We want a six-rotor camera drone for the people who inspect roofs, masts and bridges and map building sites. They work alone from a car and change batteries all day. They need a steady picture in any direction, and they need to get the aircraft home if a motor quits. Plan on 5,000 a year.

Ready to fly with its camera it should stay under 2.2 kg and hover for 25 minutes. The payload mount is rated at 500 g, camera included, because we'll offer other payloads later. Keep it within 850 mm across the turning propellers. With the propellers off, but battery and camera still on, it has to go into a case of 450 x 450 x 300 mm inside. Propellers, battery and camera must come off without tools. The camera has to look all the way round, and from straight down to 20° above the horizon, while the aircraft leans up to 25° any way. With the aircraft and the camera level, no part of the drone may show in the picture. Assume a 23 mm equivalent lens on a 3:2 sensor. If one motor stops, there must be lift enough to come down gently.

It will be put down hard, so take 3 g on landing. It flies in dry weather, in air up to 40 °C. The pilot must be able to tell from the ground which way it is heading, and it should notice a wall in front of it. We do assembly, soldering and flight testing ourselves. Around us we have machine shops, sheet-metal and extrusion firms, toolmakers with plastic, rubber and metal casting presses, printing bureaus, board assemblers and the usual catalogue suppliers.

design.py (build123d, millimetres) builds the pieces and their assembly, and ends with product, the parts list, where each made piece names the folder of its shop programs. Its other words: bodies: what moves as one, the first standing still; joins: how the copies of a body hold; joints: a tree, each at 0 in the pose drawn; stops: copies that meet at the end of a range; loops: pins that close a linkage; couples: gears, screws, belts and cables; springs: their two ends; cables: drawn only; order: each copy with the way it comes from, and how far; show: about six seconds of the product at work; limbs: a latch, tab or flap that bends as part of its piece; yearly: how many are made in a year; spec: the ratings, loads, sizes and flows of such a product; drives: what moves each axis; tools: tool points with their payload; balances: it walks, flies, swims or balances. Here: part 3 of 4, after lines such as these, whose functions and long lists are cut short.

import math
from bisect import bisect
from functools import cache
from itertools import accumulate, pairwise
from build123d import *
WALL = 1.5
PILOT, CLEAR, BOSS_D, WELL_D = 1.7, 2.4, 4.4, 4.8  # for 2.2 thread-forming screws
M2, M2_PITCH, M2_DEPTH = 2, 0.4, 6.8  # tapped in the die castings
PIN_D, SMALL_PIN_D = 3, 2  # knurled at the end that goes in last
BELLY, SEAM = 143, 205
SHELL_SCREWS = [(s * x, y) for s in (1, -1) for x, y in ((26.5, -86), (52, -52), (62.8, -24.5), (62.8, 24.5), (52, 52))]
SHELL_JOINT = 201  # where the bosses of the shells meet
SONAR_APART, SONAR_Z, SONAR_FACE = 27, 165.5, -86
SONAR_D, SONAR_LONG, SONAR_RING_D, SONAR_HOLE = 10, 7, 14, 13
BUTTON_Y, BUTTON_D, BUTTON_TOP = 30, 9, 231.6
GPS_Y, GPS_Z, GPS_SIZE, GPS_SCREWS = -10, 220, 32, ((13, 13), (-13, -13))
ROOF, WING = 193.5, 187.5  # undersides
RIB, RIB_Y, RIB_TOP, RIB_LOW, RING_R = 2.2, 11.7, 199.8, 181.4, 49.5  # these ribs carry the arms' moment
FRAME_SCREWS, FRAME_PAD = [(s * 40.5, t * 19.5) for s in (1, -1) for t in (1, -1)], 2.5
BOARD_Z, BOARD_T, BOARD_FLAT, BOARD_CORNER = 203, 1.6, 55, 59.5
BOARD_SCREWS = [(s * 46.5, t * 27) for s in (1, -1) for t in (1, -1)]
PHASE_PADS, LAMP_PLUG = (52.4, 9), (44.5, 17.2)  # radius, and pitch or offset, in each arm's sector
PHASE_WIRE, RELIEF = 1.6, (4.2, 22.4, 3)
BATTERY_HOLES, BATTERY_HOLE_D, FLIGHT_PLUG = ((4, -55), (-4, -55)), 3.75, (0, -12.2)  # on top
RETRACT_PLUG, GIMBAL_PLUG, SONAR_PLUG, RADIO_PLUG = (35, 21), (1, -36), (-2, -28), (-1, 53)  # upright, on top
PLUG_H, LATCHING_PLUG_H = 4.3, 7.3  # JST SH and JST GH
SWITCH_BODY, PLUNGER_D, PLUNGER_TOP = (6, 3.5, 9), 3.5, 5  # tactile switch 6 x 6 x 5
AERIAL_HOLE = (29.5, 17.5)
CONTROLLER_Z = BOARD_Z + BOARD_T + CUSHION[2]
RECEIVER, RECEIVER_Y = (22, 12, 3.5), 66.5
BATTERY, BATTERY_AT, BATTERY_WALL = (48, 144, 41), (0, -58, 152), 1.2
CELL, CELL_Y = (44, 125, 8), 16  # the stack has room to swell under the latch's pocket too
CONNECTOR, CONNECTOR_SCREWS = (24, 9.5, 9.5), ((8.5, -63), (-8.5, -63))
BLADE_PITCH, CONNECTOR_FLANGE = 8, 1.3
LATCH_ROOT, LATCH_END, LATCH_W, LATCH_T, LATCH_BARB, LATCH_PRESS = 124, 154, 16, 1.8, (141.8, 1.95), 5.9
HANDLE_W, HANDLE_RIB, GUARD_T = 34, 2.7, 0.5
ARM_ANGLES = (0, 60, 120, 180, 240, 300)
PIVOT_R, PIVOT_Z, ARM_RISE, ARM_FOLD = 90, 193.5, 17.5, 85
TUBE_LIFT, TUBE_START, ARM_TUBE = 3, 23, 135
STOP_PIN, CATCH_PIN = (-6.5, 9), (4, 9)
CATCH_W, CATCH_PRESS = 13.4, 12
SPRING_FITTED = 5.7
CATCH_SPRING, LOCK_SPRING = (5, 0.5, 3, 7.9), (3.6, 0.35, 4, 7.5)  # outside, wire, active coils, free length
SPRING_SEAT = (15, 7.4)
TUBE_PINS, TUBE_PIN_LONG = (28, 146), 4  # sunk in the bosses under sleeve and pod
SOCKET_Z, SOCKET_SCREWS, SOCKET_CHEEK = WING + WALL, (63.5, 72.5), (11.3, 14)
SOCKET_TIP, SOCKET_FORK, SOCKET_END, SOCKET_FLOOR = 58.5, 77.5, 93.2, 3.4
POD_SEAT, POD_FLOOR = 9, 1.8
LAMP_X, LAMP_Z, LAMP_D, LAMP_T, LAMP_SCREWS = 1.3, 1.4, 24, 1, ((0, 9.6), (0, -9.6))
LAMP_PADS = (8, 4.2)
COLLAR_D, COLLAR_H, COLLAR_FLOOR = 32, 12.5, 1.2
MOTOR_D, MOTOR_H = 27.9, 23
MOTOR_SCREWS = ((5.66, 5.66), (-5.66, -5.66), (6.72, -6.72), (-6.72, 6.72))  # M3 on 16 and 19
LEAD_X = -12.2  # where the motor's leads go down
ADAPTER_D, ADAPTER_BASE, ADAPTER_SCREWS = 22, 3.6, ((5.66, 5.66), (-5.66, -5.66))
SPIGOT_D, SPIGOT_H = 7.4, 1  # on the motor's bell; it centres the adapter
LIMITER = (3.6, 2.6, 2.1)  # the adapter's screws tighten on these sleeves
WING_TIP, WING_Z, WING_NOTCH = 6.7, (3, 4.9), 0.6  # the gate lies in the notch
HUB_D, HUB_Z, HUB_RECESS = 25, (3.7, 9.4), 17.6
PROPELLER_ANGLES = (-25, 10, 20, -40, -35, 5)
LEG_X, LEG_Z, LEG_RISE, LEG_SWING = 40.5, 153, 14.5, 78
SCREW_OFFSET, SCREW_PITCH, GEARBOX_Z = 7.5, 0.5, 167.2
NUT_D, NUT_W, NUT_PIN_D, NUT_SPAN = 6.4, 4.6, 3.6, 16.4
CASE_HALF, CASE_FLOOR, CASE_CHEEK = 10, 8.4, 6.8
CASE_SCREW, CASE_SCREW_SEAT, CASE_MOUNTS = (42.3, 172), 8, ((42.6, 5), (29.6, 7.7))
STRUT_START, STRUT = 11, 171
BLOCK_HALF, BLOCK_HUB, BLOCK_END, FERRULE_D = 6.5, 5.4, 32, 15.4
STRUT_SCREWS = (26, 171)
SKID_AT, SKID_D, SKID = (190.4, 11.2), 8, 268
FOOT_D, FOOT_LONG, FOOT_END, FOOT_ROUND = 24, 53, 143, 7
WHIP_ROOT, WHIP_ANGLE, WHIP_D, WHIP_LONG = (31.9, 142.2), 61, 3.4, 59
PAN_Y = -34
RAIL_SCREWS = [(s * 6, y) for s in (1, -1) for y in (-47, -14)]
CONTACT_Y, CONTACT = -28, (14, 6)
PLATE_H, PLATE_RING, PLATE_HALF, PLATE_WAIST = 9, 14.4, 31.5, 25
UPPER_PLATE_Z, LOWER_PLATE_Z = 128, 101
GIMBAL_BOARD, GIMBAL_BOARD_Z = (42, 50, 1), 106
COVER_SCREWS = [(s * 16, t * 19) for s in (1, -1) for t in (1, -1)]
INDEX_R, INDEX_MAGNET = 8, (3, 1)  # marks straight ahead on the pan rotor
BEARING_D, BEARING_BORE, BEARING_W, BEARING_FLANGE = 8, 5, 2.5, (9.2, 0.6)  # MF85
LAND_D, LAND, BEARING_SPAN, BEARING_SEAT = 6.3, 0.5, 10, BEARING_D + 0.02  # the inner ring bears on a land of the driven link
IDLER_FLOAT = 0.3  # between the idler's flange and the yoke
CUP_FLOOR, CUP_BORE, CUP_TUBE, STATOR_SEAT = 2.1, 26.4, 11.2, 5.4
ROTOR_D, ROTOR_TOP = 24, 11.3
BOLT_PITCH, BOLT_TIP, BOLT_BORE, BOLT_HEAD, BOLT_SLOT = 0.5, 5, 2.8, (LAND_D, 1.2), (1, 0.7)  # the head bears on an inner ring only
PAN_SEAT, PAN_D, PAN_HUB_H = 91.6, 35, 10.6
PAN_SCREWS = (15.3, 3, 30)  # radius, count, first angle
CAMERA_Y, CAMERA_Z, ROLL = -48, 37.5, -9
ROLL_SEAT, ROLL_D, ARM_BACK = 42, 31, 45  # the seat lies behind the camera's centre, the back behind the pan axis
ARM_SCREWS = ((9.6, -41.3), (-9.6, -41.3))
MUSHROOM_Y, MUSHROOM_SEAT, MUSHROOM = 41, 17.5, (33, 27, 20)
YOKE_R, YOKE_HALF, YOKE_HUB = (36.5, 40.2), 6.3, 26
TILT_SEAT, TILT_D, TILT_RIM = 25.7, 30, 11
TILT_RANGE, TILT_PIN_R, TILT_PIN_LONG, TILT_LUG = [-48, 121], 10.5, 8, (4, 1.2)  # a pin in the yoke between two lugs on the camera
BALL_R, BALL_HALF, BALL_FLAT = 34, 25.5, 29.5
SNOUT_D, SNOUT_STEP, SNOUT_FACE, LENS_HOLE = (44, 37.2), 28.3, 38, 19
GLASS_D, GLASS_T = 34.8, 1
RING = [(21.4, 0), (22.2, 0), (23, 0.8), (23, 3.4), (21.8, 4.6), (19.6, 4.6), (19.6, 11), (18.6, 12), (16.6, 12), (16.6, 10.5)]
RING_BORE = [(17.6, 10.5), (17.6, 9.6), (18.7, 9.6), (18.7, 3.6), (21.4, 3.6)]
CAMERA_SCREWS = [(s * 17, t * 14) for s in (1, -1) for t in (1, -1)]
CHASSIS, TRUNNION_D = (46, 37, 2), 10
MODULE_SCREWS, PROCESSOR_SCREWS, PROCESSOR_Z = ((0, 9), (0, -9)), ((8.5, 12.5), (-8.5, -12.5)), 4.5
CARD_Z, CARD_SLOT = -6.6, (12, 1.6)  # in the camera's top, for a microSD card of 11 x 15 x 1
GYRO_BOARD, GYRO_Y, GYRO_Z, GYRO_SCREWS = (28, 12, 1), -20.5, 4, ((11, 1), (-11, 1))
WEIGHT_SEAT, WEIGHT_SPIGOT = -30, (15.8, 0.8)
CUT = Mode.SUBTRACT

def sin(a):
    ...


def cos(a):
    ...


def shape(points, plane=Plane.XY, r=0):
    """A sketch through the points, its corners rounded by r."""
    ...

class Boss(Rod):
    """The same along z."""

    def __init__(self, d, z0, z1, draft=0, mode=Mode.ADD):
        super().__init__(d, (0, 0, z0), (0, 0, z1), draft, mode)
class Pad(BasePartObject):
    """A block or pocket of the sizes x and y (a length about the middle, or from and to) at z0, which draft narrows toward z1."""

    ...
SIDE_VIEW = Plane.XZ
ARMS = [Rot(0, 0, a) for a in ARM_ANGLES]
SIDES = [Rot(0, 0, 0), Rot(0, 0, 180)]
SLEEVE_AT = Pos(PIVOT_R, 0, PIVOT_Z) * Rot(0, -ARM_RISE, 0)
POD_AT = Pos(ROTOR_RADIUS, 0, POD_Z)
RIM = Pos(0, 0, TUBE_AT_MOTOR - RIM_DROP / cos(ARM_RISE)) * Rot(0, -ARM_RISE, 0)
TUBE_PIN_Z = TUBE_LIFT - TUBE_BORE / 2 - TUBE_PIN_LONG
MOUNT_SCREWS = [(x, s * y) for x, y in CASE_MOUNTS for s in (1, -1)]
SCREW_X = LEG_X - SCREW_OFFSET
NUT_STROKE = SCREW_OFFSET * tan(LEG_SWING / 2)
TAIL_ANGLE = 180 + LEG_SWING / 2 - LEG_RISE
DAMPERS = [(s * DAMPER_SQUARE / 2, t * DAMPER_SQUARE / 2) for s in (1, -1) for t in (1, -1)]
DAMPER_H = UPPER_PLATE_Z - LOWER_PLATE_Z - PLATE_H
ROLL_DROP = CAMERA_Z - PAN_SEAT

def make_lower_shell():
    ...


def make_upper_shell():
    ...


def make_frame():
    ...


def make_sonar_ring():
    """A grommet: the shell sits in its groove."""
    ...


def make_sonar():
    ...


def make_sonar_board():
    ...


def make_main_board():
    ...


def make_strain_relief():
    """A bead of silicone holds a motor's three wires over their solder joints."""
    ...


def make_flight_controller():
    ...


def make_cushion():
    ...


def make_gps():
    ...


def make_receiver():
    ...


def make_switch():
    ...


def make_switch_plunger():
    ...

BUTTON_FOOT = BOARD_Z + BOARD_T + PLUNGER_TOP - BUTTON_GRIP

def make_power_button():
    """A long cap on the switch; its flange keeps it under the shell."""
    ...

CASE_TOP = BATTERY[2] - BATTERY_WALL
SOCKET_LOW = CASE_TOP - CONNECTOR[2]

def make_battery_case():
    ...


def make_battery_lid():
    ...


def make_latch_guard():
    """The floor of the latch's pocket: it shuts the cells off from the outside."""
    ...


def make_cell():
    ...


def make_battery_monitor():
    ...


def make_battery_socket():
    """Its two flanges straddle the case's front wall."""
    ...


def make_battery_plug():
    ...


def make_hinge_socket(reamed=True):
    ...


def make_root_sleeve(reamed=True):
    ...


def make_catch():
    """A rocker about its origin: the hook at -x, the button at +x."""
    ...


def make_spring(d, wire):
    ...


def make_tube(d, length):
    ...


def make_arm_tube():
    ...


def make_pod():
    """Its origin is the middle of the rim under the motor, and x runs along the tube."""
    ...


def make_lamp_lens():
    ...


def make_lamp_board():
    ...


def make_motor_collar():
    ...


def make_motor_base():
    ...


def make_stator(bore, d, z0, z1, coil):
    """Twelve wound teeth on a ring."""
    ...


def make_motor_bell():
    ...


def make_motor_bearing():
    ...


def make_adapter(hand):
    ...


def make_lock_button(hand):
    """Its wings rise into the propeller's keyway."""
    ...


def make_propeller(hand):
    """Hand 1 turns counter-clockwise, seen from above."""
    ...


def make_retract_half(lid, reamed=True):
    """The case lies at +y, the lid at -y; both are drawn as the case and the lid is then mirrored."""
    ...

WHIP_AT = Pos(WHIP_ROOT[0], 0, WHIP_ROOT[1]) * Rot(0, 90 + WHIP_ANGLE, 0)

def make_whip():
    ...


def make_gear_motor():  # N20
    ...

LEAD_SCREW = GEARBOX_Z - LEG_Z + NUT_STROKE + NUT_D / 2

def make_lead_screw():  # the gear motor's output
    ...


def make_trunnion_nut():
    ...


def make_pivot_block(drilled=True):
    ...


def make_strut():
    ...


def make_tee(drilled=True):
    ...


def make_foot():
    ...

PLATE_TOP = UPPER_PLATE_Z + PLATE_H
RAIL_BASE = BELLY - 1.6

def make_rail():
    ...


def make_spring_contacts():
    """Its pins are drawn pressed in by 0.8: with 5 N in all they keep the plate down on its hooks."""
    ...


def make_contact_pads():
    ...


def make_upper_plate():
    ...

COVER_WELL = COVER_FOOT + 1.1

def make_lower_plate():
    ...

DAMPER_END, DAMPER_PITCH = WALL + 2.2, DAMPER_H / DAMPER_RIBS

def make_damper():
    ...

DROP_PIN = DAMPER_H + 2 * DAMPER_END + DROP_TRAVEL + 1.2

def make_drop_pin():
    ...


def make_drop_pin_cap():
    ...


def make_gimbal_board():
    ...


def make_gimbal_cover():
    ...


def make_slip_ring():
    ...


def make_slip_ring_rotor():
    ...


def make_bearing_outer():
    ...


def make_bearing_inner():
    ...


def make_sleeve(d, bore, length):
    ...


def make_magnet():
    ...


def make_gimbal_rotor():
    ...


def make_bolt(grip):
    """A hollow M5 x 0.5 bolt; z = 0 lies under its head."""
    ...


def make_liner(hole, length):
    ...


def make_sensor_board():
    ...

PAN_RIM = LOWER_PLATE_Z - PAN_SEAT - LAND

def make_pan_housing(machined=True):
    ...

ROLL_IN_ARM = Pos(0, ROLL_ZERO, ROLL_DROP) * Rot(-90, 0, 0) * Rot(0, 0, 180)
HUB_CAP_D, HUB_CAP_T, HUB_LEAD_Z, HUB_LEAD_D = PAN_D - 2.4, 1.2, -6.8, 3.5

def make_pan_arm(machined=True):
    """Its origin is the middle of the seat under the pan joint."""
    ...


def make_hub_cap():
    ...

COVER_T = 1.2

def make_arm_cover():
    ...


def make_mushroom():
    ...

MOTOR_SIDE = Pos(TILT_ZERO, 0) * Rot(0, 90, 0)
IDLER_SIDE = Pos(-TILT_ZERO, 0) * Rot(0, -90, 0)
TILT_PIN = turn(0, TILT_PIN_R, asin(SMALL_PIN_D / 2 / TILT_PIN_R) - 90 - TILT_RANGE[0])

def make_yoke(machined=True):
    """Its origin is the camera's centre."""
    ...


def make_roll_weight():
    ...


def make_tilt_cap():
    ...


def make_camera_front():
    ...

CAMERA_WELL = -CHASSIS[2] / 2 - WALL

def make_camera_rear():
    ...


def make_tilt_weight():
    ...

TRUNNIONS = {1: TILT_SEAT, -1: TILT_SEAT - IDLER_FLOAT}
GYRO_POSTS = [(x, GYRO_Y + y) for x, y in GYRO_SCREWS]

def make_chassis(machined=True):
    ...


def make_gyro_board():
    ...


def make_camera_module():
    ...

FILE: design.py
def make_processor():
    edge, card = BALL_FLAT - WALL - 0.4, CARD_Z + PROCESSOR_Z
    with BuildPart() as module:
        Pad(25, 31, 0, -1.2, r=2)
        Pad(14, (0, edge), 0, -1.2)
        Pad(12.6, (edge - 14, edge), -1.2, card - 0.9)  # push-push microSD socket
        Pad(11.2, (edge - 13, edge), card + 0.5, card - 0.5, mode=CUT)
        Pad(11, 9, 0, PROCESSOR_Z - 3)
        Pad(22, 18, -1.2, -5)
        with GridLocations(4, 0, 6, 1):
            Pad(1.4, 18, -5, -19)
        with Locations(*PROCESSOR_SCREWS):
            Boss(CLEAR, 0, -1.2, mode=CUT)
    return module.part


def make_lens_ring():
    with BuildPart() as ring:
        revolve(shape(RING + RING_BORE, SIDE_VIEW), Axis.Z)
    return ring.part


def make_glass():
    with BuildPart() as glass:
        Boss(GLASS_D, 0, GLASS_T)
    return glass.part


# ---------------------------------------------------------------- standard parts: a screw's origin lies under its head, the shank points to -z


def make_screw(d, length, head, height, point=0):
    with BuildPart() as screw:
        tip = [(0, -length), (0.2, -length), (d / 2, point - length)] if point else [(0, -length), (d / 2 - 0.25, -length), (d / 2, 0.25 - length)]
        revolve(shape([*tip, (d / 2, 0), (head / 2, 0), (head / 2, 0.45 * height), (0.32 * head, height), (0, height)], SIDE_VIEW), Axis.Z)
        with Locations(Rot(0, 0, 0), Rot(0, 0, 90)):
            Pad(0.5 * head, 0.13 * head, 0.45 * height, height, mode=CUT)
    return screw.part


def make_tapping_screw(d, length):
    return make_screw(d, length, *{2.2: (4.2, 1.8), 2.9: (5.5, 2.4)}[d], 0.8 * d)


def make_button_screw(d, length):
    head, height, key = {2.5: (4.7, 1.4, 1.5), 3: (5.7, 1.65, 2)}[d]
    with BuildPart() as screw:
        revolve(shape([(0, -length), (d / 2 - 0.3, -length), (d / 2, 0.3 - length), (d / 2, 0), (head / 2, 0), (head / 2, 0.25), (0.37 * head, 0.7 * height),
                       (0.21 * head, height), (0, height)], SIDE_VIEW), Axis.Z)
        with BuildSketch(Plane.XY.offset(height)):
            RegularPolygon(key / 2, 6, major_radius=False)
        extrude(amount=-0.65 * height, mode=CUT)
    return screw.part


def make_lock_nut():
    with BuildPart() as nut:
        with BuildSketch():
            RegularPolygon(2, 6, major_radius=False)
        extrude(amount=1.6)
        Boss(3.8, 1.6, 2.2, 26)
        Boss(2, 0, 2.2, mode=CUT)
    return nut.part


def make_pin(d, length):
    # Knurled at z = 0. The crests, 0.15 over the diameter, cut into the plastic and are left off
    with BuildPart() as pin:
        Boss(d, 0, length)
        chamfer(pin.edges().filter_by(GeomType.CIRCLE), d / 10)
        with PolarLocations(d / 2, 10), Locations(Rot(0, 0, 45)):
            Pad(0.2, 0.2, 0, d, mode=CUT)
    return pin.part


# ---------------------------------------------------------------- where the copies stand

OVER = Rot(180, 0, 0)
ACROSS = Rot(90, 0, 0)
HANDS = [1 if k % 2 else -1 for k in range(len(ARMS))]
SLEEVES = [arm * SLEEVE_AT for arm in ARMS]
CATCHES = [at * Pos(CATCH_PIN[0], 0, CATCH_PIN[1]) for at in SLEEVES]
PODS = [arm * POD_AT for arm in ARMS]
RIMS = [at * RIM for at in PODS]
LAMP_SEATS = [at * Pos(LAMP_X, 0, LAMP_Z) * OVER for at in RIMS]
MOTORS = [at * Pos(0, 0, POD_SEAT + COLLAR_FLOOR) for at in PODS]
BELLS = [at * Rot(0, 0, blade - arm) for at, blade, arm in zip(MOTORS, PROPELLER_ANGLES, ARM_ANGLES)]
HUBS = [at * Pos(0, 0, MOTOR_H) for at in BELLS]
HINGE_PIN, CATCH_PIN_LONG = 28, 20
BOLT_END = BOLT_TIP + 0.2  # the liners stand a little out of the bolts
LEGS = [side * Pos(LEG_X, 0, LEG_Z) * Rot(0, -LEG_RISE, 0) for side in SIDES]
GEARBOXES = [side * Pos(SCREW_X, 0, GEARBOX_Z) for side in SIDES]
SKIDS = [at * Pos(SKID_AT[0], 0, SKID_AT[1]) for at in LEGS]
CROSS_SCREWS = [at * Pos(x, 0) * flip for at in LEGS for x, flip in zip(STRUT_SCREWS, (OVER, Pos()))]  # the inner one turns its low head to the antenna
SWITCH = Pos(0, BUTTON_Y, BOARD_Z + BOARD_T)
PACK = Pos(BATTERY_AT)
MONITOR_Y = CELL_Y - 3.4
UPPER_PLATE, LOWER_PLATE = Pos(0, PAN_Y, UPPER_PLATE_Z), Pos(0, PAN_Y, LOWER_PLATE_Z)
DAMPER_FEET = [LOWER_PLATE * Pos(x, y, PLATE_H) for x, y in DAMPERS]
SLIP_RING = Pos(0, PAN_Y, GIMBAL_BOARD_Z + GIMBAL_BOARD[2])
PAN_ARM = Pos(0, PAN_Y, PAN_SEAT)
YOKE = Pos(0, CAMERA_Y, CAMERA_Z) * Rot(0, ROLL, 0)
CAMERA = YOKE * ACROSS

JOINTS = [PAN_ARM * Pos(0, 0, LAND), PAN_ARM * ROLL_IN_ARM, YOKE * MOTOR_SIDE]  # pan, roll, tilt
IDLER_CUP = YOKE * IDLER_SIDE
IDLER = IDLER_CUP * Pos(0, 0, -IDLER_FLOAT)
GYRO = CAMERA * Pos(0, GYRO_Y, GYRO_Z)
RING_FOOT = SNOUT_FACE + GLASS_T - RING[-1][1]  # the lens ring seats on the glass alone
BEARINGS = [at * end for at in JOINTS for end in (Pos(), Pos(0, 0, BEARING_SPAN) * OVER)] + [IDLER]
SONARS = [Pos(x, SONAR_FACE - 0.5, SONAR_Z) * Rot(-90, 0, 0) for x in (-SONAR_APART / 2, SONAR_APART / 2)]


def each(places, piece):
    return [at * piece for at in places]


def spots(places, points, z, flip=Pos()):
    return [at * Pos(x, y, z) * flip for at in places for x, y in points]


def handed(hand):
    return [at for at, h in zip(HUBS, HANDS) if h == hand]


if __name__ == "__main__":
    here = [Pos()]
    usual, long = (make_tapping_screw(2.2, length) for length in (6.5, 9.5))
    hinge_pin, machine_screw = make_pin(PIN_D, HINGE_PIN), make_screw(M2, 6, 4, 1.6)
    assembly = Compound(children=[
        Pos() * make_lower_shell(),  # Lower shell-1
        Pos() * make_upper_shell(),  # Upper shell-1
        Pos() * make_frame(),  # Frame-1
        *each(spots(here, SHELL_SCREWS, SHELL_JOINT - WALL, OVER), usual),  # Shell screw
        *each(spots(here, FRAME_SCREWS, WING + FRAME_PAD), long),  # Frame screw
        *each(SONARS, make_sonar_ring()),  # Sonar ring
        *each([at * Pos(0, 0, 0.3) for at in SONARS], make_sonar()),  # Sonar
        Pos(0, SONAR_FACE - 0.2 + SONAR_LONG, SONAR_Z) * Rot(-90, 0, 0) * make_sonar_board(),  # Sonar board-1
        Pos(0, 0, BOARD_Z) * make_main_board(),  # Main board-1
        *each(spots(here, BOARD_SCREWS, BOARD_Z + BOARD_T), usual),  # Board screw
        *each(spots(ARMS, [(PHASE_PADS[0], 0)], BOARD_Z + BOARD_T), make_strain_relief()),  # Strain relief
        Pos(0, 0, BOARD_Z + BOARD_T) * make_cushion(),  # Cushion-1
        Pos(0, 0, CONTROLLER_Z) * make_flight_controller(),  # Flight controller-1
        Pos(0, GPS_Y, GPS_Z) * make_gps(),  # Satellite receiver-1
        *each(spots([Pos(0, GPS_Y)], GPS_SCREWS, GPS_Z, OVER), usual),  # Receiver screw
        Pos(0, RECEIVER_Y, ROOF + WALL) * make_receiver(),  # Radio receiver-1
        SWITCH * make_switch(),  # Power switch-1
        SWITCH * make_switch_plunger(),  # Switch plunger-1
        Pos(0, BUTTON_Y, BUTTON_FOOT) * make_power_button(),  # Power button-1
        PACK * Pos(0, -CONNECTOR_FLANGE - 0.1, SOCKET_LOW) * make_battery_plug(),  # Battery plug-1
        *each(spots(here, CONNECTOR_SCREWS, ROOF + WALL), usual),  # Plug screw
        PACK * make_battery_case(),  # Battery case-1
        PACK * Pos(0, 0, CASE_TOP) * make_battery_lid(),  # Battery lid-1
        PACK * Pos(0, 0, CASE_TOP - HANDLE_RIB - GUARD_T) * make_latch_guard(),  # Latch guard-1
        *each([PACK * Pos(0, CELL_Y, BATTERY_WALL + k * CELL[2]) for k in range(4)], make_cell()),  # Cell
        PACK * Pos(0, MONITOR_Y, BATTERY_WALL) * make_battery_monitor(),  # Battery monitor-1
        PACK * Pos(0, 0, SOCKET_LOW) * make_battery_socket(),  # Battery socket-1
        *each(ARMS, make_hinge_socket()),  # Hinge socket
        *each(spots(ARMS, [(x, 0) for x in SOCKET_SCREWS], SOCKET_Z + SOCKET_FLOOR), make_tapping_screw(2.9, 9.5)),  # Socket screw
        *each([at * Pos(0, HINGE_PIN / 2) * ACROSS for at in SLEEVES], hinge_pin),  # Hinge pin
        *each([at * Pos(STOP_PIN[0], HINGE_PIN / 2, STOP_PIN[1]) * ACROSS for at in SLEEVES], hinge_pin),  # Stop pin
        *each(SLEEVES, make_root_sleeve()),  # Root sleeve
        *each(CATCHES, make_catch()),  # Catch
        *each([at * Pos(0, CATCH_PIN_LONG / 2) * ACROSS for at in CATCHES], make_pin(SMALL_PIN_D, CATCH_PIN_LONG)),  # Catch pin
        *each(spots(SLEEVES, [(SPRING_SEAT[0], 0)], SPRING_SEAT[1]), make_spring(*CATCH_SPRING[:2])),  # Catch spring
        *each(spots(SLEEVES, [(TUBE_START, 0)], TUBE_LIFT), make_arm_tube()),  # Arm tube
        *each(spots(SLEEVES, [(x, 0) for x in TUBE_PINS], TUBE_PIN_Z), make_pin(SMALL_PIN_D, TUBE_PIN_LONG)),  # Tube pin
        *each(RIMS, make_pod()),  # Pod
        *each(RIMS, make_lamp_lens()),  # Lamp lens
        *each(LAMP_SEATS[4:], make_lamp_board()),  # White lamp
        LAMP_SEATS[0] * make_lamp_board(),  # Red lamp-1
        LAMP_SEATS[3] * make_lamp_board(),  # Green lamp-1
        *each(LAMP_SEATS[1:3], make_lamp_board()),  # Status lamp
        *each(spots(LAMP_SEATS, LAMP_SCREWS, LAMP_T), usual),  # Lamp screw
        *each(spots(PODS, [(0, 0)], POD_SEAT), make_motor_collar()),  # Motor collar
        *each(spots(PODS, MOTOR_SCREWS, POD_SEAT - POD_FLOOR, OVER), make_button_screw(3, 6)),  # Motor screw
        *each(MOTORS, make_motor_base()),  # Motor base
        *each(MOTORS, make_stator(11, 22, 5.8, 17.8, 1.8)),  # Motor stator
        *each([at * Pos(0, 0, z) for at in MOTORS for z in (1.5, 15)], make_motor_bearing()),  # Motor bearing
        *each(BELLS, make_motor_bell()),  # Motor bell
        *each(handed(1), make_adapter(1)),  # Left adapter
        *each(handed(-1), make_adapter(-1)),  # Right adapter
        *each(spots(HUBS, ADAPTER_SCREWS, 0), make_sleeve(*LIMITER)),  # Adapter sleeve
        *each(spots(HUBS, ADAPTER_SCREWS, LIMITER[2]), make_button_screw(2.5, 5)),  # Adapter screw
        *each(handed(1), make_lock_button(1)),  # Left button
        *each(handed(-1), make_lock_button(-1)),  # Right button
        *each(spots(HUBS, [(0, 0)], SPIGOT_H), make_spring(*LOCK_SPRING[:2])),  # Lock spring
        *each(handed(1), make_propeller(1)),  # Left propeller
        *each(handed(-1), make_propeller(-1)),  # Right propeller
        *each(SIDES, make_retract_half(False)),  # Retract case
        *each(SIDES, make_retract_half(True)),  # Retract lid
        *each([side * Pos(CASE_SCREW[0], -CASE_SCREW_SEAT, CASE_SCREW[1]) * ACROSS for side in SIDES], make_tapping_screw(2.2, 13)),  # Retract screw
        *each(spots(SIDES, MOUNT_SCREWS, WING + WALL), usual),  # Mount screw
        *each(GEARBOXES, make_gear_motor()),  # Gear motor
        *each(GEARBOXES, make_lead_screw()),  # Lead screw
        *each(spots(SIDES, [(SCREW_X, 0)], LEG_Z - NUT_STROKE, ACROSS), make_trunnion_nut()),  # Trunnion nut
        *each([at * Pos(0, -CASE_HALF) * OVER * ACROSS for at in LEGS], make_pin(PIN_D, 2 * CASE_HALF)),  # Leg pin
        *each([side * WHIP_AT for side in SIDES], make_whip()),  # Whip antenna
        *each(LEGS, make_pivot_block()),  # Pivot block
        *each(spots(LEGS, [(STRUT_START, 0)], 0), make_strut()),  # Strut
        *each(spots(CROSS_SCREWS, [(0, 0)], FERRULE_D / 2 + 0.2), make_screw(2, 18, 4, 1.6)),  # Strut screw
        *each(spots(CROSS_SCREWS, [(0, 0)], -FERRULE_D / 2 - 0.2, OVER), make_lock_nut()),  # Strut nut
        *each(LEGS, make_tee()),  # Tee
        *each([at * Pos(0, -SKID / 2) * Rot(0, 0, 90) for at in SKIDS], make_tube(SKID_D, SKID)),  # Skid
        *each([at * end * Pos(0, FOOT_LONG - FOOT_END) * ACROSS for at in SKIDS for end in SIDES], make_foot()),  # Foot
        Pos() * make_rail(),  # Rail-1
        *each(spots(here, RAIL_SCREWS, RAIL_BASE, OVER), usual),  # Rail screw
        Pos(0, CONTACT_Y, PLATE_TOP + 0.6) * make_spring_contacts(),  # Spring contacts-1
        Pos(0, CONTACT_Y, PLATE_TOP + 0.6) * make_contact_pads(),  # Contact pads-1
        UPPER_PLATE * make_upper_plate(),  # Upper plate-1
        *each(DAMPER_FEET, make_damper()),  # Damper
        *each(spots(DAMPER_FEET[::3], [(0, 0)], DAMPER_H + DAMPER_END), make_drop_pin()),  # Drop pin
        *each(spots(DAMPER_FEET[::3], [(0, 0)], DAMPER_H + DAMPER_END - DROP_PIN), make_drop_pin_cap()),  # Drop pin cap
        LOWER_PLATE * make_lower_plate(),  # Lower plate-1
        Pos(0, PAN_Y, GIMBAL_BOARD_Z) * make_gimbal_board(),  # Gimbal board-1
        Pos(0, PAN_Y) * make_gimbal_cover(),  # Gimbal cover-1
        *each(spots([Pos(0, PAN_Y)], COVER_SCREWS, COVER_WELL), usual),  # Cover screw
        SLIP_RING * make_slip_ring(),  # Slip ring-1
        SLIP_RING * make_slip_ring_rotor(),  # Slip ring rotor-1
        JOINTS[0] * make_pan_housing(),  # Pan housing-1
        *each([LOWER_PLATE * at * Pos(0, 0, WALL) for at in PolarLocations(*PAN_SCREWS)], machine_screw),  # Pan screw
        *each(BEARINGS, make_bearing_outer()),  # Outer ring
        *each(BEARINGS, make_bearing_inner()),  # Inner ring
        *each(spots(JOINTS, [(0, 0)], BEARING_W), make_sleeve(LAND_D, BEARING_BORE + 0.05, BEARING_SPAN - 2 * BEARING_W)),  # Spacer
        *each(spots(JOINTS, [(0, 0)], CUP_FLOOR), make_sensor_board()),  # Sensor board
        *each(JOINTS, make_stator(CUP_TUBE + 0.05, 20, STATOR_SEAT, STATOR_SEAT + 3.4, 1.1)),  # Gimbal stator
        *each(JOINTS, make_gimbal_rotor()),  # Gimbal rotor
        JOINTS[0] * Pos(0, -INDEX_R, ROTOR_TOP) * make_magnet(),  # Index magnet-1
        *each(spots(JOINTS, [(0, 0)], ROTOR_TOP), make_bolt(ROTOR_TOP)),  # Hollow bolt
        IDLER * Pos(0, 0, BEARING_W) * make_bolt(BEARING_W),  # Idler bolt-1
        JOINTS[0] * Pos(0, 0, -BOLT_END) * make_liner(BOLT_BORE, 14),  # Pan liner-1
        JOINTS[1] * Pos(0, 0, -BOLT_END) * make_liner(BOLT_BORE, 17.5),  # Roll liner-1
        IDLER * Pos(0, 0, -BOLT_END) * make_liner(BOLT_BORE, 13),  # Idler liner-1
        PAN_ARM * Pos(0, 15, HUB_LEAD_Z) * OVER * ACROSS * make_liner(HUB_LEAD_D, 4),  # Hub liner-1
        PAN_ARM * make_pan_arm(),  # Pan arm-1
        PAN_ARM * Pos(0, 0, -PAN_HUB_H) * make_hub_cap(),  # Hub cap-1
        PAN_ARM * make_arm_cover(),  # Arm cover-1
        *each([PAN_ARM * Pos(x, ARM_BACK + COVER_T, z) * Rot(-90, 0, 0) for x, z in ARM_SCREWS], machine_screw),  # Arm cover screw
        PAN_ARM * Pos(0, MUSHROOM_Y, ROLL_DROP - MUSHROOM_SEAT) * make_mushroom(),  # Video antenna-1
        YOKE * make_yoke(),  # Yoke-1
        IDLER_CUP * Pos(0, 0, CUP_FLOOR) * make_roll_weight(),  # Roll weight-1
        IDLER_CUP * Pos(*TILT_PIN, TILT_PIN_LONG - LAND + 0.05) * OVER * make_pin(SMALL_PIN_D, TILT_PIN_LONG),  # Tilt stop pin-1
        *each(spots([JOINTS[2], IDLER_CUP], [(0, 0)], TILT_RIM), make_tilt_cap()),  # Tilt cap
        CAMERA * make_chassis(),  # Chassis-1
        CAMERA * Pos(0, 0, CHASSIS[2] / 2) * make_camera_module(),  # Camera module-1
        *each(spots([CAMERA], MODULE_SCREWS, -CHASSIS[2] / 2, OVER), machine_screw),  # Module screw
        GYRO * make_gyro_board(),  # Gyro board-1
        *each(spots([GYRO], GYRO_SCREWS, GYRO_BOARD[2]), machine_screw),  # Gyro screw
        CAMERA * Pos(0, 0, -PROCESSOR_Z) * make_processor(),  # Processor-1
        *each(spots([CAMERA], PROCESSOR_SCREWS, -PROCESSOR_Z - 1.2, OVER), machine_screw),  # Processor screw
        CAMERA * make_camera_front(),  # Camera front-1
        CAMERA * make_camera_rear(),  # Camera rear-1
        CAMERA * Pos(0, 0, WEIGHT_SEAT) * make_tilt_weight(),  # Tilt weight-1
        *each(spots([CAMERA], CAMERA_SCREWS, CAMERA_WELL, OVER), long),  # Camera screw
        CAMERA * Pos(0, 0, SNOUT_FACE) * make_glass(),  # Glass-1
        CAMERA * Pos(0, 0, RING_FOOT) * make_lens_ring(),  # Lens ring-1
    ])

# ---------------------------------------------------------------- product

ORANGE, BLACK, GRAPHITE = "#e8590f plastic", "black plastic", "#3c3d42 plastic"
GUNMETAL = "#5a5c62 paint"
NYLON, SHELL = "PA6-GF30", "PC-ABS"
MOTOR = "brushless outrunner motor 2212, 720 KV, 16.8 V, 12 A"
GEAR_MOTOR = "micro metal gear motor N20, 12 V, 300 rpm, M3 lead screw output"
GIMBAL_MOTOR = "frameless gimbal motor 2004, 12 slots, 14 poles, 5 V, 1 A"
BEARING = "flanged ball bearing MF85ZZ 5 x 8 x 2.5"
SLIP = "capsule slip ring 8 mm, 6 ways, 2 A"
TACTILE = "tactile switch 6 x 6 x 5, surface mount, 1.6 N"
DROP = "nylon anti-drop pin with cap"


def made(name, material, finish, **more):
    return {name: {"folder": name.lower().replace(" ", "_"), "material": material, "finish": finish, **more}}


def bought(name, what, material, finish, grams, **more):
    return {name: {"bought": what, "material": material, "finish": finish, "grams": grams, **more}}


def standard(what, *names, finish="blackened steel"):
    return {name: {"bought": what, "finish": finish} for name in names}


def knurled(name, d, length):
    return bought(name, f"knurled pin {d} x {length}, stainless steel 420 hardened to 52 HRC", "hardened stainless steel 420", "steel", round(0.006 * d * d * length, 2))


def thread(d, pitch, a, b, male=False):
    return {"male": male, "d": d, "pitch": pitch, "from": list(a), "to": list(b)}


def tapped(d, pitch, points, z0, z1):
    return [thread(d, pitch, (x, y, z0), (x, y, z1)) for x, y in points]


def bolt_thread(grip):
    return [thread(BEARING_BORE, BOLT_PITCH, (0, 0, -grip - BOLT_TIP), (0, 0, -grip - 0.2), True)]


PIECES = {
    **made("Lower shell", SHELL, ORANGE), **made("Upper shell", SHELL, ORANGE), **made("Frame", NYLON, BLACK),
    **made("Sonar ring", "silicone", "light grey rubber"), **made("Power button", SHELL, BLACK),
    **made("Main board", "FR4", "green"), **made("Flight controller", "FR4", "green"), **made("Sonar board", "FR4", "green"),
    **made("Cushion", "foam", "dark grey foam"),
    **made("Battery case", SHELL, ORANGE), **made("Battery lid", SHELL, ORANGE), **made("Latch guard", "PC", BLACK),
    **made("Hinge socket", NYLON, BLACK), **made("Root sleeve", NYLON, ORANGE), **made("Catch", NYLON, ORANGE),
    **made("Catch spring", "stainless steel 304", "steel"), **made("Lock spring", "stainless steel 304", "steel"),
    **made("Pod", NYLON, ORANGE), **made("Lamp lens", "PC", "frosted clear"), **made("Motor collar", NYLON, "#26272b plastic"),
    **made("White lamp", "FR4", "white"), **made("Red lamp", "FR4", "white"), **made("Green lamp", "FR4", "white"), **made("Status lamp", "FR4", "white"),
    **made("Left adapter", NYLON, BLACK), **made("Right adapter", NYLON, BLACK),
    **made("Left button", "acetal (POM)", BLACK), **made("Right button", "acetal (POM)", "white plastic"),
    **made("Left propeller", NYLON, "#23252b plastic"), **made("Right propeller", NYLON, "#23252b plastic"),
    **made("Retract case", NYLON, BLACK), **made("Retract lid", NYLON, BLACK), **made("Pivot block", "aluminium A380", "black paint"), **made("Tee", NYLON, BLACK),
    **made("Trunnion nut", "phosphor bronze", "bronze", threads=[thread(3, SCREW_PITCH, (0, -NUT_D / 2, 0), (0, NUT_D / 2, 0))]),
    **made("Foot", "foam", "black foam"),
    **made("Rail", NYLON, BLACK), **made("Upper plate", SHELL, BLACK), **made("Lower plate", SHELL, BLACK), **made("Damper", "rubber NR", "black rubber"),
    **made("Gimbal cover", SHELL, BLACK), **made("Gimbal board", "FR4", "green"), **made("Sensor board", "FR4", "green"), **made("Gyro board", "FR4", "green"),
    **made("Tilt weight", "free-cutting steel 11SMnPb30", "zinc steel"), **made("Roll weight", "free-cutting steel 11SMnPb30", "zinc steel"),
    **made("Pan housing", "aluminium A380", GUNMETAL, threads=tapped(M2, M2_PITCH, [tuple(at.position)[:2] for at in PolarLocations(*PAN_SCREWS)], PAN_RIM, PAN_RIM - M2_DEPTH + 1.2)),
    **made("Pan arm", "aluminium A380", GUNMETAL, threads=[thread(BEARING_BORE, BOLT_PITCH, (0, 0, LAND), (0, 0, -BOLT_TIP)),
                                                           *[thread(M2, M2_PITCH, (x, ARM_BACK, z), (x, ARM_BACK - M2_DEPTH + 1.2, z)) for x, z in ARM_SCREWS],
                                                           thread(4, 0.7, (0, MUSHROOM_Y, ROLL_DROP - MUSHROOM_SEAT), (0, MUSHROOM_Y, ROLL_DROP - CUP_BORE / 2))]),
    **made("Yoke", "aluminium A380", GUNMETAL, threads=[thread(BEARING_BORE, BOLT_PITCH, (0, ROLL_SEAT + LAND, 0), (0, YOKE_R[0], 0))]),
    **made("Chassis", "aluminium A380", "aluminium", threads=[
        *[thread(BEARING_BORE, BOLT_PITCH, (s * (seat + LAND), 0, 0), (s * (TILT_SEAT - BOLT_TIP), 0, 0)) for s, seat in TRUNNIONS.items()],
        *tapped(M2, M2_PITCH, PROCESSOR_SCREWS, -PROCESSOR_Z, CHASSIS[2] / 2), *tapped(M2, M2_PITCH, GYRO_POSTS, GYRO_Z, -CHASSIS[2] / 2)]),
    **made("Hollow bolt", "stainless steel 303", "steel", threads=bolt_thread(ROTOR_TOP)),
    **made("Idler bolt", "stainless steel 303", "steel", threads=bolt_thread(BEARING_W)),
    **made("Hub cap", SHELL, GRAPHITE), **made("Arm cover", SHELL, GRAPHITE), **made("Tilt cap", SHELL, "#5a5c62 plastic"),
    **made("Camera front", SHELL, GRAPHITE), **made("Camera rear", SHELL, GRAPHITE), **made("Lens ring", "aluminium 6061-T6", "aluminium"),
    **bought("Sonar", "ultrasonic transducer 40 kHz, 10 mm", "aluminium", "black paint", 0.8),
    **bought("Satellite receiver", "GNSS module with patch antenna and compass, 5 V 50 mA", "FR4", "#b9a58c plastic", 12),
    **bought("Radio receiver", "2.4 GHz diversity receiver module, 5 V 100 mA", "FR4", "steel", 3),
    **bought("Whip antenna", "2.4 GHz sleeved dipole antenna with collar and coaxial lead", "TPE", BLACK, 2),
    **bought("Power switch", TACTILE, "pa6", BLACK, 0.25), **bought("Switch plunger", TACTILE, "pom", "grey plastic", 0.034),
    **bought("Cell", "lithium polymer pouch cell, 3.8 V, 5250 mAh, 15 C, with solder tabs", "aluminium laminate", "aluminium", 122),
    **bought("Battery monitor", "4S balancing and protection board, 70 A, with fuse and thermistor", "FR4", "green plastic", 12),
    **bought("Battery socket", "blade battery socket with panel flanges, 3 poles, 70 A", "PA6", BLACK, 7),
    **bought("Battery plug", "blade battery plug, 3 poles, 70 A", "PA6", BLACK, 7),
    **bought("Strain relief", "neutral-cure silicone adhesive, a bead as the wires' strain relief", "silicone", "white rubber", 0.25),
    **bought("Arm tube", "carbon fibre tube 12 x 10 x 135, cut and drilled", "carbon fibre", "#232427 plastic", 7.2),
    **bought("Strut", "carbon fibre tube 12 x 10 x 171, cut and drilled", "carbon fibre", "#232427 plastic", 9.1),
    **bought("Skid", "carbon fibre tube 8 x 6 x 268", "carbon fibre", "#232427 plastic", 9.1),
    **bought("Adapter sleeve", "compression limiter 3.6 x 2.6 x 2.1", "brass", "brass", 0.09),
    **bought("Motor base", MOTOR, "aluminium", "black anodised", 6, threads=tapped(3, 0.5, MOTOR_SCREWS, 0, 3.5)),
    **bought("Motor stator", MOTOR, "copper on silicon steel", "copper", 21),
    **bought("Motor bearing", MOTOR, "steel", "steel", 1),
    **bought("Motor bell", MOTOR, "aluminium and steel", "black anodised", 20, threads=tapped(2.5, 0.45, ADAPTER_SCREWS, MOTOR_H, MOTOR_H - 3)),
    **bought("Gear motor", GEAR_MOTOR, "steel", "zinc steel", 8.5),
    **bought("Lead screw", GEAR_MOTOR, "steel", "steel", 2, threads=[thread(3, SCREW_PITCH, (0, 0, -4), (0, 0, -LEAD_SCREW), True)]),
    **bought("Spring contacts", "spring contact block, 8 ways, 2 A", "brass in nylon", BLACK, 1),
    **bought("Contact pads", "contact pad block, 8 ways, 2 A", "brass in nylon", "brass", 0.6),
    **bought("Drop pin", DROP, "PA6", BLACK, 0.3), **bought("Drop pin cap", DROP, "PA6", BLACK, 0.1),
    **bought("Slip ring", SLIP, "PA6", BLACK, 2), **bought("Slip ring rotor", SLIP, "brass", "brass", 1),
    **bought("Outer ring", BEARING, "steel", "steel", 0.3), **bought("Inner ring", BEARING, "steel", "steel", 0.2),
    **bought("Spacer", "spacer sleeve 5 x 6.3 x 5", "steel", "steel", 0.4),
    **bought("Gimbal stator", GIMBAL_MOTOR, "copper on silicon steel", "copper", 7), **bought("Gimbal rotor", GIMBAL_MOTOR, "steel", "blackened steel", 7),
    **bought("Video antenna", "5.8 GHz mushroom antenna, M4 stud, coaxial lead", "ABS", GRAPHITE, 9, threads=[thread(4, 0.7, (0, 0, 0), (0, 0, 3), True)]),
    **bought("Camera module", "camera module, 1 inch sensor with 23 mm equivalent lens, 1 W", "aluminium and glass", "#14201c plastic", 55, threads=tapped(2, 0.4, MODULE_SCREWS, 0, 6)),
    **bought("Processor", "video processor and 5.8 GHz transmitter module with heat sink and card slot, 4 W, input 9 to 18 V", "aluminium", "aluminium", 28),
    **bought("Glass", "coated filter glass 34.8 x 1", "glass", "clear", 2.4),
    **standard("TAPPING 2.2x9.5", "Frame screw", "Camera screw"), **standard("TAPPING 2.2x13", "Retract screw"), **standard("MAGNET 3x1", "Index magnet", finish="nickel"),
    **standard("TAPPING 2.2x6.5", "Shell screw", "Lamp screw", "Board screw", "Receiver screw", "Plug screw", "Mount screw", "Rail screw", "Cover screw"),
    **standard("TAPPING 2.9x9.5", "Socket screw"), **standard("ISO7380 M3x6", "Motor screw"), **standard("ISO7380 M2.5x5", "Adapter screw"),
    **standard("ISO7045 M2x18", "Strut screw"), **standard("ISO10511 M2", "Strut nut"),
    **standard("ISO7045 M2x6", "Module screw", "Gyro screw", "Processor screw", "Pan screw", "Arm cover screw"),
    **knurled("Hinge pin", PIN_D, HINGE_PIN), **knurled("Stop pin", PIN_D, HINGE_PIN), **knurled("Leg pin", PIN_D, 2 * CASE_HALF),
    **knurled("Catch pin", SMALL_PIN_D, CATCH_PIN_LONG), **knurled("Tube pin", SMALL_PIN_D, TUBE_PIN_LONG), **knurled("Tilt stop pin", SMALL_PIN_D, TILT_PIN_LONG),
    **{name: {"bought": f"nylon sleeving {size}", "material": "PA6", "finish": "white plastic", "grams": 0.02}
       for name, size in (("Pan liner", "2.7 x 2.3 x 14"), ("Roll liner", "2.7 x 2.3 x 17.5"), ("Idler liner", "2.7 x 2.3 x 13"), ("Hub liner", "3.4 x 3 x 4"))},
}

ARM_NAMES = ("left", "rear left", "rear right", "right", "front right", "front left")
LEG_NAMES = ("left", "right")
LAMPS = ("Red lamp-1", "Status lamp-1", "Status lamp-2", "Green lamp-1", "White lamp-1", "White lamp-2")
UP, DOWN, AFT, FORE = [0, 0, 1], [0, 0, -1], [0, 1, 0], [0, -1, 0]


def copies(name, count, batch=1):
    """The names of a batch of count copies."""
    return [f"{name}-{(batch - 1) * count + k + 1}" for k in range(count)]


def ones(n, *names):
    return [f"{name}-{n}" for name in names]


def point(at, x=0, y=0, z=0):
    return [round(v, 3) for v in (at * Pos(x, y, z)).position]


def way(at, x, y, z):
    return [round(v, 5) for v in ((at * Pos(x, y, z)).position - at.position).normalized()]


def put(names, direction=None, travel=30, **more):
    return {"put": [names] if isinstance(names, str) else names, **({"from": direction, "travel": travel} if direction else {}), **more}


def hinge(name, on, moves, at, axis, **more):
    return {"name": name, "type": "hinge", "on": on, "moves": moves, "at": point(at), "axis": way(at, *axis), **more}


def cable(d, colour, *route):
    """route: (body, place, point) or (body, place, point, direction); without one it runs from the point before toward the next."""
    points = [Vector(point(at, *p)) for _, at, p, *_ in route]
    through = []
    for k, (body, at, _, *given) in enumerate(route):
        before, after = points[k] - points[max(k - 1, 0)], points[min(k + 1, len(route) - 1)] - points[k]
        along = sum((v.normalized() / v.length for v in (before, after) if v.length), Vector()).normalized()
        through.append([body, list(points[k]), way(at, *given[0]) if given else [round(v, 4) for v in along]])
    return {"d": d, "finish": f"{colour} rubber", "through": through}


bodies, joins, joints, stops, loops, couples, springs, drives, cables, groups = {"frame": ["Lower shell-1"]}, [], [], [], [], [], [], [], [], []
bayonets, WORLD = [], Pos()
TOP_SIDE, UNDERSIDE = BOARD_Z + BOARD_T, BOARD_Z - 1.6
PLUGGED, LOOP_TOP, HINGE_WAY = TOP_SIDE + PLUG_H, TOP_SIDE + 8.4, PIVOT_Z + 2.9

# Electrics.
# Battery rail, 15.2 V, 12 A hovering, 60 A peak: cells, monitor with fuse and thermistor, 12 AWG leads, blade connector, 12 AWG leads, main board.
#   Six sensorless bridges on the main board, 10 A peak each, three 20 AWG wires through each arm to its motor.
#   Each has a shunt, which its driver's amplifier reads through a pair of tracks from the shunt's own pads, and cuts off at 12.5 A.
#   Through a switch that follows the 5 V rail, a 2 A fuse and the rail's contacts, 1.5 A: the gimbal board, and on through the slip ring the camera's processor.
# 12 V, 1 A, from a converter on the main board: two bridges limited to 0.25 A, two wires to each leg's gear motor.
#   The flight controller reads each bridge's current, slows the leg before its stop, and switches it off when the current rises there; an early rise is reported as a jam.
# 5 V, 3 A, from a converter on the main board: four lamps (two wires each), two three-colour status lamps (four wires each, switched by the flight controller),
#   radio receiver, flight controller, satellite receiver.
#   The power switch starts this converter and the flight controller holds it on until the next long press; without it all drives and the camera stop. There are no brakes.
# 3.3 V, 0.3 A each, from regulators on the main board (the bridges' controllers, sonar board) and on the flight controller (processor, gyros, accelerometers, barometer).
# Gimbal 5 V, 3 A, from a converter on the gimbal board: three sensor boards, each with two Hall sensors and the bridge of its motor, 1 A peak,
#   and the gyro board on the camera's chassis, which closes the three loops. At the start roll and tilt find their stops, and pan the index magnet.
#   One harness with both supplies, return and bus runs through the slip ring and the lined hollow bolts; beside it runs the coaxial lead from transmitter to video antenna.
#   The sensor boards and the camera go in with their leads on; these are spliced to the slip ring's in the pan arm's channel, before caps and cover close it.
# The legs' plugs and the slip ring's are JST GH and the others JST SH, so that no lead fits where it would do harm.
# Every plug of the main board stands on its top. The arms' wires lie loose until the sockets are screwed down; they are soldered from above, potted there with silicone,
#   and stand in a loop that gives the 7 mm which folding takes.

for n, (name, arm, sleeve, catch, rim, motor, hub, hand) in enumerate(zip(ARM_NAMES, ARMS, SLEEVES, CATCHES, RIMS, MOTORS, HUBS, HANDS), 1):
    link, lever, rotor, lock = f"{name} arm", f"{name} catch", f"{name} rotor", f"{name} lock"
    adapter, button, propeller = ones((n + 1) // 2, *[f"{'Left' if hand > 0 else 'Right'} {what}" for what in ("adapter", "button", "propeller")])
    root, tube, housing, lens, collar, base, stator, bell, socket = ones(
        n, "Root sleeve", "Arm tube", "Pod", "Lamp lens", "Motor collar", "Motor base", "Motor stator", "Motor bell", "Hinge socket")
    rocker, rocker_pin, rocker_spring, lock_spring, pivot, stop = ones(n, "Catch", "Catch pin", "Catch spring", "Lock spring", "Hinge pin", "Stop pin")
    lamp, lamp_screws, (root_pin, pod_pin) = LAMPS[n - 1], copies("Lamp screw", 2, n), copies("Tube pin", 2, n)
    bodies[link] = [root, rocker_pin, rocker_spring, tube, root_pin, pod_pin, housing, lens, lamp, *lamp_screws, collar, base, stator,
                    *copies("Motor bearing", 2, n), *copies("Motor screw", 4, n)]
    bodies[lever], bodies[lock] = [rocker], [button]
    sleeves = copies("Adapter sleeve", 2, n)
    bodies[rotor] = [bell, adapter, *sleeves, *copies("Adapter screw", 2, n), lock_spring, propeller]
    joins += [[tube, root, "glue"], [tube, housing, "glue"], [root_pin, root, "press"], [pod_pin, housing, "press"], [lens, housing, "snap"], [rocker_pin, root, "press"],
              [pivot, socket, "press"], [stop, socket, "press"], [f"Strain relief-{n}", "Main board-1", "glue"], *[[limiter, adapter, "press"] for limiter in sleeves]]
    across = (90 + ARM_ANGLES[n - 1] - PROPELLER_ANGLES[n - 1]) % 180
    lowered = {f"{name} leg": LEG_SWING} if name in LEG_NAMES else {}
    joints += [hinge(f"{name} fold", "frame", link, sleeve, (0, 1, 0), range=[0, ARM_FOLD], holds_by=[rocker, stop], lifted=True,
                     after={**lowered, rotor: across, lever: CATCH_PRESS}),
               hinge(lever, link, lever, catch, (0, 1, 0), range=[0, CATCH_PRESS]),
               hinge(rotor, link, rotor, motor, (0, 0, hand)),
               {"name": lock, "type": "slide", "on": rotor, "moves": lock, "at": point(hub), "axis": DOWN, "range": [0, WING_Z[0] - SPIGOT_H]}]
    stops.append({"joint": f"{name} fold", "at": 0, "between": [root, stop]})
    springs += [{"copy": rocker_spring, "from": [link, point(sleeve, SPRING_SEAT[0], 0, SPRING_SEAT[1])],
                 "to": [lever, point(sleeve, SPRING_SEAT[0], 0, SPRING_SEAT[1] + SPRING_FITTED)]},
                {"copy": lock_spring, "from": [rotor, point(hub, 0, 0, SPIGOT_H)], "to": [lock, point(hub, 0, 0, SPIGOT_H + SPRING_FITTED)]}]
    bayonets.append(put(propeller, path=[[0, 0, 0.05], [0, 0, 15]], lead=4 * 0.05 * hand, at=point(hub),
                        aside={button: [0, 0, HUB_Z[0] - WING_Z[1] - 0.2]}))
    drives.append({"joint": rotor, "by": [stator, bell], "rated": 0.05, "peak": 0.13, "speed": 8000 * 6})
    top, under, out, side = way(sleeve, 0, 0, 1), way(sleeve, 0, 0, -1), way(sleeve, 1, 0, 0), way(sleeve, 0, 1, 0)
    groups.append({"group": link, "steps": [
        put(root), put(tube, out), put(root_pin, under), put(housing, out), put(pod_pin, under), put(collar, UP),
        put([base, stator, *copies("Motor bearing", 2, n), bell], UP), put(copies("Motor screw", 4, n), DOWN), put(lamp, under), put(lamp_screws, under), put(lens, under),
        put(lock_spring, UP), put(button, UP), put(adapter, UP), put(sleeves, UP), put(copies("Adapter screw", 2, n), UP),
        put(rocker_spring, top), put(rocker, top), put(rocker_pin, side), put(socket, way(arm, -1, 0, 0)), put([pivot, stop], side, 35)]})
    for k, colour in zip((-1, 0, 1), ("black", "red", "yellow")):
        y = 1.8 * k
        cables.append(cable(PHASE_WIRE, colour, *[("frame", arm, (PHASE_PADS[0], k * PHASE_PADS[1], TOP_SIDE + z), UP) for z in (0, RELIEF[2])],
                            ("frame", arm, (59, 6.4 * k, LOOP_TOP), (1, -0.35 * k, 0)),
                            ("frame", arm, (65.6, 3 * k, BOARD_Z + 2), (0.12, -0.15 * k, -1)), ("frame", arm, (SOCKET_FORK - 2, y, HINGE_WAY), (1, 0, 0)),
                            (link, sleeve, (1, y, 3.6), (1, 0, -0.1)), (link, sleeve, (TUBE_START, y, 2), (1, 0, 0)),
                            (link, sleeve, (TUBE_START + ARM_TUBE, y, 3.4), (1, 0, 0)), (link, motor, (LEAD_X - 0.1, y, -3.5), (0.15, 0, 1)), (link, motor, (LEAD_X + 1.6, y, 3.9), (0.3, 0, 1))))
    for k, up, colour in ((-1, 0, "black"), (1, 0, "red"), (-1, 1, "green"), (1, 1, "blue"))[:4 if lamp.startswith("Status") else 2]:
        y, pad = 3.5 * k, k * LAMP_PADS[1] / (1 + 2 * up)
        cables.append(cable(0.9, colour, ("frame", arm, (LAMP_PLUG[0], LAMP_PLUG[1] + (0.5 + up) * k, PLUGGED), UP),
                            ("frame", arm, (52, 15 + 0.6 * k, LOOP_TOP - 1 + up)), ("frame", arm, (66, 8 + 0.6 * k, LOOP_TOP - 3 + up)),
                            ("frame", arm, (70.5, 2 + 2.6 * k, BOARD_Z - 1.5 + up)), ("frame", arm, (SOCKET_FORK, y, HINGE_WAY + up), (1, 0, 0)),
                            (link, sleeve, (1, y, 3.4 + up), (1, 0, -0.1)), (link, sleeve, (TUBE_START, 0.9 * y, 1.6 + up), (1, 0, 0)),
                            (link, sleeve, (TUBE_START + ARM_TUBE, 0.9 * y, 2.2 + up), (1, 0, 0)), (link, rim, (-11, 0.9 * y, LAMP_Z + 3.6 + up)), (link, rim, (LAMP_X - LAMP_PADS[0], pad, LAMP_Z), (1, 0, -1))))

for n, (name, side, leg, gearbox) in enumerate(zip(LEG_NAMES, SIDES, LEGS, GEARBOXES), 1):
    link, nut, screw = f"{name} leg", f"{name} nut", f"{name} screw"
    case, lid, motor, spindle, trunnion, pin, whip, block, strut, tee, skid = ones(
        n, "Retract case", "Retract lid", "Gear motor", "Lead screw", "Trunnion nut", "Leg pin", "Whip antenna", "Pivot block", "Strut", "Tee", "Skid")
    feet, screws, nuts = (copies(what, 2, n) for what in ("Foot", "Strut screw", "Strut nut"))
    bodies.update({link: [block, strut, tee, skid, *feet, *screws, *nuts], nut: [trunnion], screw: [spindle]})
    joins += [[pin, case, "press"], [pin, lid, "press"], [whip, case, "glue"], [skid, tee, "glue"], *[[foot, skid, "glue"] for foot in feet]]
    nut_at = side * Pos(SCREW_X, 0, LEG_Z - NUT_STROKE)
    joints += [hinge(link, "frame", link, leg, (0, 1, 0), range=[0, LEG_SWING], lifted=True),
               {"name": nut, "type": "slide", "on": "frame", "moves": nut, "at": point(nut_at), "axis": UP},
               hinge(screw, "frame", screw, gearbox, (0, 0, 1))]
    loops.append({"type": "slot", "between": [link, nut], "at": point(nut_at), "axis": AFT, "along": way(leg, cos(TAIL_ANGLE), 0, sin(TAIL_ANGLE))})
    stops += [{"joint": link, "at": end, "between": [trunnion, case]} for end in (0, LEG_SWING)]
    couples.append({"follows": screw, "drive": nut, "ratio": -360 / SCREW_PITCH, "between": [spindle, trunnion]})
    drives.append({"joint": link, "by": [motor, spindle], "rated": 0.25, "peak": 0.5, "speed": 16})
    front, out, top, under = way(side, 0, -1, 0), way(leg, 1, 0, 0), way(leg, 0, 0, 1), way(leg, 0, 0, -1)
    groups += [{"group": f"{name} actuator", "steps": [put([motor, spindle]), put(trunnion, DOWN, 10), put(block, way(leg, -cos(TAIL_ANGLE), 0, -sin(TAIL_ANGLE)), 20)]},
               {"group": link, "steps": [
                   put(case), put(f"@{name} actuator", front), put(whip, front), put(lid, front), put(f"Retract screw-{n}", front), put(pin, front),
                   put(strut, out), put(tee, out), put(screws[0], under), put(nuts[0], top), put(screws[1], top), put(nuts[1], under), put(skid, front, SKID),
                   put(feet[0], front, FOOT_LONG), put(feet[1], way(side, 0, 1, 0), FOOT_LONG)]}]
    for k, colour in ((-1, "black"), (1, "red")):
        cables.append(cable(0.9, colour, ("frame", gearbox, (0, 4 * k, 27), (0, 0, 1)), ("frame", side, (SCREW_X + 6, 8 + 2 * k, UNDERSIDE), (1, 0.8, 0)),
                            ("frame", side, (BOARD_FLAT - 2, 21 + 0.6 * k, UNDERSIDE), (1, 0.1, 0)), ("frame", side, (BOARD_FLAT + 2.4, 21 + 0.6 * k, TOP_SIDE + 1), UP),
                            ("frame", side, (42, 22 + 0.6 * k, LOOP_TOP + 4), (-1, 0, 0.15)), ("frame", side, (RETRACT_PLUG[0] + 0.6 * k, RETRACT_PLUG[1], TOP_SIDE + LATCHING_PLUG_H), DOWN)))
    s = 3 - 2 * n
    cables.append(cable(0.8, "grey", ("frame", side * WHIP_AT, (0, 0, 0), (0, 0, -1)), ("frame", WORLD, (s * 27.3, 0, WHIP_ROOT[1] + 6.4), (-s, 0, 0.2)),
                        ("frame", WORLD, (s * 22.5, 6, BELLY + 6.5)), ("frame", WORLD, (s * 24.6, 14, BELLY + 7.5)), ("frame", WORLD, (s * 27, AERIAL_HOLE[1], 159)),
                        ("frame", WORLD, (s * AERIAL_HOLE[0], AERIAL_HOLE[1], WING), UP), ("frame", WORLD, (s * AERIAL_HOLE[0], AERIAL_HOLE[1], ROOF + 2), UP),
                        ("frame", WORLD, (s * 27, 25, RIB_TOP + 1.4), (-0.45 * s, 1, 0)), ("frame", WORLD, (s * 12, 53, RIB_TOP + 1.4), (-0.3 * s, 1, 0)),
                        ("frame", WORLD, (s * (RECEIVER[0] / 2 - 2), RECEIVER_Y - 1, ROOF + WALL + 2), (0, 1, 0))))

# Battery and body
cells = copies("Cell", 4)
bodies["battery"] = [*ones(1, "Battery case", "Battery lid", "Latch guard", "Battery monitor", "Battery socket"), *cells]
joints.append({"name": "battery", "type": "slide", "on": "frame", "moves": "battery", "at": point(PACK), "axis": AFT, "range": [0, BATTERY[1] + 6], "comes_out": True,
               "after": {"battery latch": LATCH_PRESS}, "holds_by": ["Battery lid-1", "Lower shell-1"]})
bodies["power button"] = ones(1, "Power button", "Switch plunger")
joints.append({"name": "power button", "type": "slide", "on": "frame", "moves": "power button", "at": point(SWITCH, 0, 0, PLUNGER_TOP), "axis": DOWN, "range": [0, 0.25]})
limbs = [{"name": "battery latch", "of": "Battery lid-1", "box": [[-LATCH_W / 2 - 0.5, LATCH_ROOT, -1], [LATCH_W / 2 + 0.5, LATCH_END + 0.5, 4]],
          "at": point(PACK, 0, LATCH_ROOT, BATTERY[2] - LATCH_T / 2), "axis": [-1, 0, 0], "range": [0, LATCH_PRESS]}]
joins += [["Battery lid-1", "Battery case-1", "weld"], ["Latch guard-1", "Battery lid-1", "glue"], ["Battery socket-1", "Battery case-1", "glue"], ["Battery monitor-1", "Cell-1", "solder"],
          *[[a, b, "glue"] for a, b in zip(cells, ["Battery case-1", *cells])],
          *[[f"Sonar ring-{n}", other, how] for n in (1, 2) for other, how in (("Lower shell-1", "snap"), (f"Sonar-{n}", "press"))], *[[f"Sonar-{n}", "Sonar board-1", "solder"] for n in (1, 2)],
          ["Cushion-1", "Main board-1", "glue"], ["Flight controller-1", "Cushion-1", "glue"], ["Radio receiver-1", "Frame-1", "glue"],
          ["Power switch-1", "Main board-1", "solder"], ["Power button-1", "Switch plunger-1", "press"], ["Spring contacts-1", "Rail-1", "glue"]]
groups += [{"group": "battery", "steps": [put("Battery case-1"), *[put(name, UP, 45) for name in (*cells, "Battery monitor-1", "Battery socket-1", "Latch guard-1", "Battery lid-1")]]},
           {"group": "sonar", "steps": [put("Sonar board-1"), put(copies("Sonar", 2), FORE), put(copies("Sonar ring", 2), FORE)]},
           {"group": "frame", "steps": [put("Frame-1"), put("Battery plug-1", DOWN), put(copies("Plug screw", 2), UP), put("Radio receiver-1", UP)]},
           {"group": "boards", "steps": [put("Main board-1"), put(ones(1, "Power switch", "Switch plunger"), UP), put("Cushion-1", UP), put("Flight controller-1", UP)]},
           {"group": "top", "steps": [put("Upper shell-1"), put("Satellite receiver-1", DOWN), put(copies("Receiver screw", 2), DOWN)]}]
for k, colour, (x, y) in zip((1, -1), ("red", "black"), BATTERY_HOLES):
    cables += [cable(3.6, colour, ("frame", PACK, (x, -CONNECTOR[1] - CONNECTOR_FLANGE - 0.1, SOCKET_LOW + 3), FORE), ("frame", WORLD, (x, -82, ROOF + 4), UP),
                     ("frame", WORLD, (x, -67, TOP_SIDE + 10), AFT), ("frame", WORLD, (x, y, TOP_SIDE - 0.5), (0, 0.15, -1))),
               cable(3.6, colour, ("battery", PACK, (k * BLADE_PITCH, MONITOR_Y - 4, 7), (0, -0.5, 1)), ("battery", PACK, (k * BLADE_PITCH, 5.4, SOCKET_LOW), UP))]


def over_the_edge(s, plug):
    """From the nose round the main board's edge to a plug on its top."""
    return [("frame", WORLD, (s * 15, -78, ROOF - 4)), ("frame", WORLD, (s * 13, -74, TOP_SIDE + 5)), ("frame", WORLD, (s * 8, plug[1] - 14, LOOP_TOP + 4.5), (-0.3 * s, 1, 0)),
            ("frame", WORLD, (*plug, PLUGGED), DOWN)]
